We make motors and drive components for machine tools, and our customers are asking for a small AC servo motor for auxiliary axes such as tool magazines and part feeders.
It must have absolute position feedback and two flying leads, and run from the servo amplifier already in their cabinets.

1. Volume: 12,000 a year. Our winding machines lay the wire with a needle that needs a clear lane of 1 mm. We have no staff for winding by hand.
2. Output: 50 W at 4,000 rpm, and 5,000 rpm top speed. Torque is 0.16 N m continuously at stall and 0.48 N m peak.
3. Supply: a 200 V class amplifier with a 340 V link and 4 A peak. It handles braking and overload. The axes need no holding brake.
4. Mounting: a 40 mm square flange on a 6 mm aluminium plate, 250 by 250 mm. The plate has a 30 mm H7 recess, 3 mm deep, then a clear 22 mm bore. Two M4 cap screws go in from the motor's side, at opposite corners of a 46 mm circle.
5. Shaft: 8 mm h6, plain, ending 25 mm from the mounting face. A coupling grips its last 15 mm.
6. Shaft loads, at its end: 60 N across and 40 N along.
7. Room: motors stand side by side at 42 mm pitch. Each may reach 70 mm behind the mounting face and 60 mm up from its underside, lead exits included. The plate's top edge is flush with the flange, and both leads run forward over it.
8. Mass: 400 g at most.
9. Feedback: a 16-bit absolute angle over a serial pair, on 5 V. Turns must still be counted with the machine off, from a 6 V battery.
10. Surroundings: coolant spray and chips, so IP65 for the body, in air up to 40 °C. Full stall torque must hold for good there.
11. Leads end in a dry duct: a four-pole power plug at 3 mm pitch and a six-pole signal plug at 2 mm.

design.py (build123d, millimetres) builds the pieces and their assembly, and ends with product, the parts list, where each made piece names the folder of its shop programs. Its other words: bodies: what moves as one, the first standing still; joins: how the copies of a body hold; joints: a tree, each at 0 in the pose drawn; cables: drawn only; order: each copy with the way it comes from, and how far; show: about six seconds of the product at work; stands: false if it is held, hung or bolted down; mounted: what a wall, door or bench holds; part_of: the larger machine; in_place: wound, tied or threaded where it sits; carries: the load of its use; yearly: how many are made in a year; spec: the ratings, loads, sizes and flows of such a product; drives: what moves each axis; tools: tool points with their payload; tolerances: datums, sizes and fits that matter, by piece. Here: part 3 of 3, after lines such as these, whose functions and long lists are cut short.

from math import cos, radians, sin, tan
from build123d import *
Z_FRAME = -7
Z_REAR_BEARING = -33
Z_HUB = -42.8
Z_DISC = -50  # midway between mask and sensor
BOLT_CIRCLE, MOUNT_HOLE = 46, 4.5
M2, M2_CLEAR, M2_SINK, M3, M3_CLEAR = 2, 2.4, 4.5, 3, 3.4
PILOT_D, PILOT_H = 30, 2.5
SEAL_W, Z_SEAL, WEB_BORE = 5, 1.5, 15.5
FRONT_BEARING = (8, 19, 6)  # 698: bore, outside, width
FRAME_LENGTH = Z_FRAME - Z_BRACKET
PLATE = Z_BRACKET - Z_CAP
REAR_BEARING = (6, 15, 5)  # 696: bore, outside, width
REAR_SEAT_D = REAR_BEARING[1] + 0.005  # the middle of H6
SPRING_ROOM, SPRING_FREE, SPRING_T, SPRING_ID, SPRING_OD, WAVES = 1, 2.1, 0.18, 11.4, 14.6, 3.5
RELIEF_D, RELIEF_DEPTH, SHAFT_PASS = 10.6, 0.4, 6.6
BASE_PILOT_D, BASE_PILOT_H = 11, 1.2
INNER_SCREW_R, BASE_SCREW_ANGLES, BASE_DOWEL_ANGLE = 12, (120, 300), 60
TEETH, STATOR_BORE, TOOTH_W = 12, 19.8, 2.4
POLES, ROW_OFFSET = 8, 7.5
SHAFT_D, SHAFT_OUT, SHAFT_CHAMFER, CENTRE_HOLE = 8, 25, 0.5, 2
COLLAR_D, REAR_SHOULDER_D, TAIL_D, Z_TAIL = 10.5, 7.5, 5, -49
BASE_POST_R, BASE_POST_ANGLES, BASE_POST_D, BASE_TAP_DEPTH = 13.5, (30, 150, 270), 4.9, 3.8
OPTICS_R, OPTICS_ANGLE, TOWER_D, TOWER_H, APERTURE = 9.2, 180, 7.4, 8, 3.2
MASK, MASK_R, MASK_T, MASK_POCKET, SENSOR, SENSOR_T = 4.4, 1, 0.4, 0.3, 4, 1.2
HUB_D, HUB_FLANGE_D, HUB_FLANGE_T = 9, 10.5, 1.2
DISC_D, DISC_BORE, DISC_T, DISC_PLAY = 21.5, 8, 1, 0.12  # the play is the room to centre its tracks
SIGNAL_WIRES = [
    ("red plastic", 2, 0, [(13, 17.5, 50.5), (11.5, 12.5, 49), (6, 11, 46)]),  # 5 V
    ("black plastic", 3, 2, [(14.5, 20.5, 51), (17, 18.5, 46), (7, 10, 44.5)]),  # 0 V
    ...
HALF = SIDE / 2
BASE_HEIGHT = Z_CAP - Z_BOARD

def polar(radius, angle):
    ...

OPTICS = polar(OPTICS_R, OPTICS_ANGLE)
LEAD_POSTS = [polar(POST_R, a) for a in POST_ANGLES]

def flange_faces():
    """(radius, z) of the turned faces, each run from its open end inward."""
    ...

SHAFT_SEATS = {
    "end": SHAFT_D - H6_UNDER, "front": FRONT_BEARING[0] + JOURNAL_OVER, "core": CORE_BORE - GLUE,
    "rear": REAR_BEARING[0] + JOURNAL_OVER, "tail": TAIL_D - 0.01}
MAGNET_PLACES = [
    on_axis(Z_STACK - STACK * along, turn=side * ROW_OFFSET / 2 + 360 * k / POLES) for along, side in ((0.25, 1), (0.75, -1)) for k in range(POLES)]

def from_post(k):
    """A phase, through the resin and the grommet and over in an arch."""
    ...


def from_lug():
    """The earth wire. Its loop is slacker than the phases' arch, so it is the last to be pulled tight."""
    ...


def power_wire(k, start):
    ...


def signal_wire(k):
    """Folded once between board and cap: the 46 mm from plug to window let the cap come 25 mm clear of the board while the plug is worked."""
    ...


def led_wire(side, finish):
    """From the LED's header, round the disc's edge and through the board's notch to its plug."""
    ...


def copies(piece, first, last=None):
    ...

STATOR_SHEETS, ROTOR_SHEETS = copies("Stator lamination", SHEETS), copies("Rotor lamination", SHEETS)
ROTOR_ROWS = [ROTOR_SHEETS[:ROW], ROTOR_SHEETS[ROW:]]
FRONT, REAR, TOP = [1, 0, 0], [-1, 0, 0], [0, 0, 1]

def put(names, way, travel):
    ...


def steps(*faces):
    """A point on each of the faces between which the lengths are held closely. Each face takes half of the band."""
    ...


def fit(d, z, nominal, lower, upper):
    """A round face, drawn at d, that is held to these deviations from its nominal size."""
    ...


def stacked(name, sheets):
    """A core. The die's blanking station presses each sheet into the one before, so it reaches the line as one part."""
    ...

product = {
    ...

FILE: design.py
    # Rails, all from the servo amplifier in the cabinet:
    #   U, V, W: 200 V class PWM, 0.84 A at stall and 2.7 A at peak torque, by the power lead (0.34 mm2, etched ETFE) to the posts of the ring board
    #   and the twelve coils, 10.7 ohms a phase. The breaker, the current limit and the overload trip are the amplifier's.
    #   Earth: by the power lead to the M3 lug on a bare spot of the frame, and on through bare seats and screws to flange and bracket.
    #   5 V, 60 mA: by the encoder lead (0.08 mm2, etched ETFE) to the encoder board, whose regulator gives 3, the LED,
    #   the RS-485 driver and, through a diode, the controller. The serial pair of the same lead carries the position back,
    #   and its drain wire joins the braid to the board's frame ground.
    #   6 V from the backup battery, by the same lead: regulated down to 2.5 V ahead of its own diode, which therefore blocks while the 5 V is on (2 uA).
    #   With the machine off it feeds only the sleeping controller and the two magnetic switches that count the turns (10 uA).
    #   Encoder LED: 10 mA, switched by a transistor on the encoder board, through its own two wires and plug.
    # The motor has no brake and no stop button: the machine's emergency stop cuts the amplifier, which then shorts the phases.
    "cables": [
        *[power_wire(k, from_post(k)) for k in range(len(LEAD_POSTS))],
        power_wire(3, from_lug()),
        *[signal_wire(k) for k in range(len(SIGNAL_WIRES))],
        led_wire(-1, "black plastic"),
        led_wire(1, "red plastic"),
    ],
    "order": [
        {"group": "wound frame", "steps": [
            {"group": "wound stator", "steps": [
                stacked("stator core", STATOR_SHEETS),
                {"put": ["@stator core"]},
                put(copies("Slot liner", TEETH), REAR, 25),
                put("Insulator-1", FRONT, 15),
                put("Insulator-2", REAR, 15),
                put(copies("Terminal pin", 2 * TEETH), REAR, 10),
                *[{"put": [coil], "in_place": "wound"} for coil in copies("Coil", TEETH)],
                put("Ring board-1", REAR, 10),
                put(copies("Lead post", 3), REAR, 10)]},
            {"put": ["Frame-1"]},
            put("Stator key-1", [0, 0, -1], 10),
            put("@wound stator", FRONT, 40),
            put("Grommet-1", TOP, 10),
            # The three phases are pushed through the grommet and soldered to their posts from the open rear.
            {"put": ["Potting-1"], "in_place": "poured"}]},
        {"group": "rotor", "steps": [
            stacked("front core", ROTOR_ROWS[0]),
            stacked("rear core", ROTOR_ROWS[1]),
            {"put": ["Shaft-1"]},
            *[put(piece, REAR, 45) for piece in ("Balance ring-1", "@front core", "@rear core", "Balance ring-2")],
            *[put(magnet, list(Plane(place).x_dir), 10) for magnet, place in zip(copies("Magnet", 2 * POLES), MAGNET_PLACES)],
            put("Rotor sleeve-1", REAR, 45),
            put(["Rear bearing inner ring-1", "Rear bearing outer ring-1"], REAR, 20)]},
        {"group": "encoder base", "steps": [
            {"put": ["Encoder base-1"]},
            put(copies("Dowel", 4, 5), REAR, 10),
            put("Encoder LED-1", FRONT, 15),
            put("Mask-1", REAR, 10)]},
        {"group": "encoder board", "steps": [
            {"put": ["Encoder board-1"]},
            put("Photo sensor-1", FRONT, 10),
            put(["Board socket-1", "LED socket-1"], REAR, 10)]},
        *[{"group": f"{lead.lower()} outlet", "steps": [
            {"put": [f"{lead} outlet-1"]},
            put(f"{lead} wire seal-1", FRONT, 10),
            *more]} for lead, more in (("Power", []), ("Encoder", [{"put": ["Lead potting-1"], "in_place": "poured"}]))],

        {"group": "cap", "steps": [
            {"put": ["Cap-1"]},
            put(copies("Insert", 2), TOP, 10),
            put("Cap O-ring-1", FRONT, 10),
            put("Outlet gasket-1", TOP, 10),
            put("@encoder outlet", TOP, 15),
            put(copies("Encoder outlet screw", 2), TOP, 20)]},
        {"put": ["Front flange-1"]},
        put(["Front bearing inner ring-1", "Front bearing outer ring-1"], REAR, 15),
        put("Circlip-1", REAR, 10),
        put("Dowel-1", REAR, 10),
        put("@rotor", REAR, 45),
        put("Shaft circlip-1", FRONT, 30),
        put("Front O-ring-1", REAR, 50),
        put("@wound frame", REAR, 50),
        put(copies("Tie screw", 2), REAR, 45),
        {"group": "rear bracket", "steps": [
            {"put": ["Rear bracket-1"]},
            put(copies("Dowel", 2, 3), REAR, 10),
            put("Wave spring-1", FRONT, 10),
            put("Rear O-ring-1", FRONT, 10)]},
        put("@rear bracket", REAR, 25),
        put(copies("Bracket screw", 4), REAR, 15),
        put("Lock washer-1", TOP, 10),
        put("Earth lug-1", TOP, 10),
        put("Earth screw-1", TOP, 10),
        # The four wires are tied in the open, and the outlet slides down them until its wall meets the tie.
        {"put": ["Power cable tie-1"], "in_place": "tied"},
        put("@power outlet", TOP, 15),
        put(copies("Power outlet screw", 2), TOP, 15),
        put("Shaft seal-1", FRONT, 30),
        put("@encoder base", REAR, 15),
        put(copies("Base screw", 2), REAR, 20),
        put("Encoder hub-1", REAR, 15),
        put("Set screw-1", TOP, 20),
        put("Turn magnet-1", REAR, 10),
        # The shaft turns under a camera while the disc is nudged until its tracks run true within 0.003; then light cures the cement.
        # What error is left is measured against a reference encoder at the final test, and stored in the controller.
        put("Code disc-1", REAR, 10),
        put("@encoder board", REAR, 10),
        put(copies("Board screw", 3), REAR, 10),
        put("LED plug-1", [0, -1, 0], 15),
        # The lead is plugged on the open board, with the cap held beside it.
        put("Board plug-1", [0, 0, -1], 5),
        put("@cap", REAR, 25),
        put(copies("Cap screw", 2), REAR, 30),
        # The free ends' plugs are crimped last, after the wires have been drawn through the sleeves.
        {"put": ["Power sleeve-1"], "in_place": "threaded"},
        {"put": ["Encoder sleeve-1", "Shield-1"], "in_place": "threaded"},
        {"put": ["Shrink collar-1"], "in_place": "threaded"},
        {"put": copies("Sleeve tie", 2), "in_place": "tied"},
        put("Encoder plug-1", FRONT, 30),
        put("Power plug-1", [0, 1, 0], 30),
        put("Label-1", [0, -1, 0], 10),
    ],
    "show": [
        {"move": {"shaft": 720}, "seconds": 2},
        *[{"move": {"shaft": 720 + 90 * k}, "seconds": 0.7} for k in (1, 2, 3)],
        {"move": {"shaft": 0}, "seconds": 2},
    ],
    "tolerances": {
        "Front flange": {"features": [
            *steps((HALF - 1, 0, Z_FRAME), ((WEB_BORE + FRONT_BEARING[1]) / 4, 0, 0)),
            fit(2 * flange_faces()["pilot"][-1][0], PILOT_H / 2, PILOT_D, -0.021, 0)]},  # h7
        "Frame": {"features": steps((HALF - 0.5, 0, 0), (HALF - 0.5, 0, -FRAME_LENGTH))},
        "Rear bracket": {"features": [
            *steps((HALF - 1, 0, 0), (SPRING_ID / 2, 0, -SPRING_ROOM), (INNER_SCREW_R, 0, -PLATE), ((SHAFT_PASS + BASE_PILOT_D) / 4, 0, -PLATE - BASE_PILOT_H)),
            fit(REAR_SEAT_D, REAR_BEARING[2] / 2, REAR_BEARING[1], 0, 0.011)]},  # H6
        "Encoder base": {"features": steps(
            (INNER_SCREW_R, 0, 0), (OPTICS[0], (APERTURE + MASK) / 4, -TOWER_H), (*polar(BASE_POST_R - M2_CLEAR / 2, BASE_POST_ANGLES[0]), -BASE_HEIGHT))},
        "Encoder hub": {"features": steps(((TAIL_D + HUB_D) / 4, 0, 0), ((DISC_BORE + HUB_FLANGE_D) / 4, 0, Z_DISC - Z_HUB))},
        "Shaft": {"features": [
            *steps(((SHAFT_D + COLLAR_D) / 4, 0, -FRONT_BEARING[2]), ((REAR_BEARING[0] + REAR_SHOULDER_D) / 4, 0, Z_REAR_BEARING), ((TAIL_D + REAR_BEARING[0]) / 4, 0, Z_HUB)),
            fit(SHAFT_SEATS["end"], SHAFT_OUT / 2, SHAFT_D, -0.009, 0),  # h6
            fit(SHAFT_SEATS["front"], -FRONT_BEARING[2] / 2, FRONT_BEARING[0], -0.002, 0.004),  # j5
            fit(SHAFT_SEATS["rear"], Z_REAR_BEARING - REAR_BEARING[2] / 2, REAR_BEARING[0], -0.002, 0.003)]},  # j5
    },
    "carries": [{"on": ["Shaft-1"], "newtons": 60}],
    "stands": False,
    "mounted": ["Front flange-1"],
    "part_of": "auxiliary axis of a machine tool",
    "spec": {
        "grams": 330,
        "volts": 200,
        "watts": 50,
        "ip": 65,  # of the body; the plugs and the open ends of the sleeves are not sealed
        "mates": [["Front flange-1", f"PCD {BOLT_CIRCLE}"]],
        "loads": [{"joint": "shaft", "newton_metres": 0.48}, {"on": "Shaft-1", "newtons": 40, "way": REAR, "at": [SHAFT_OUT, 0, HALF]}],
    },
}
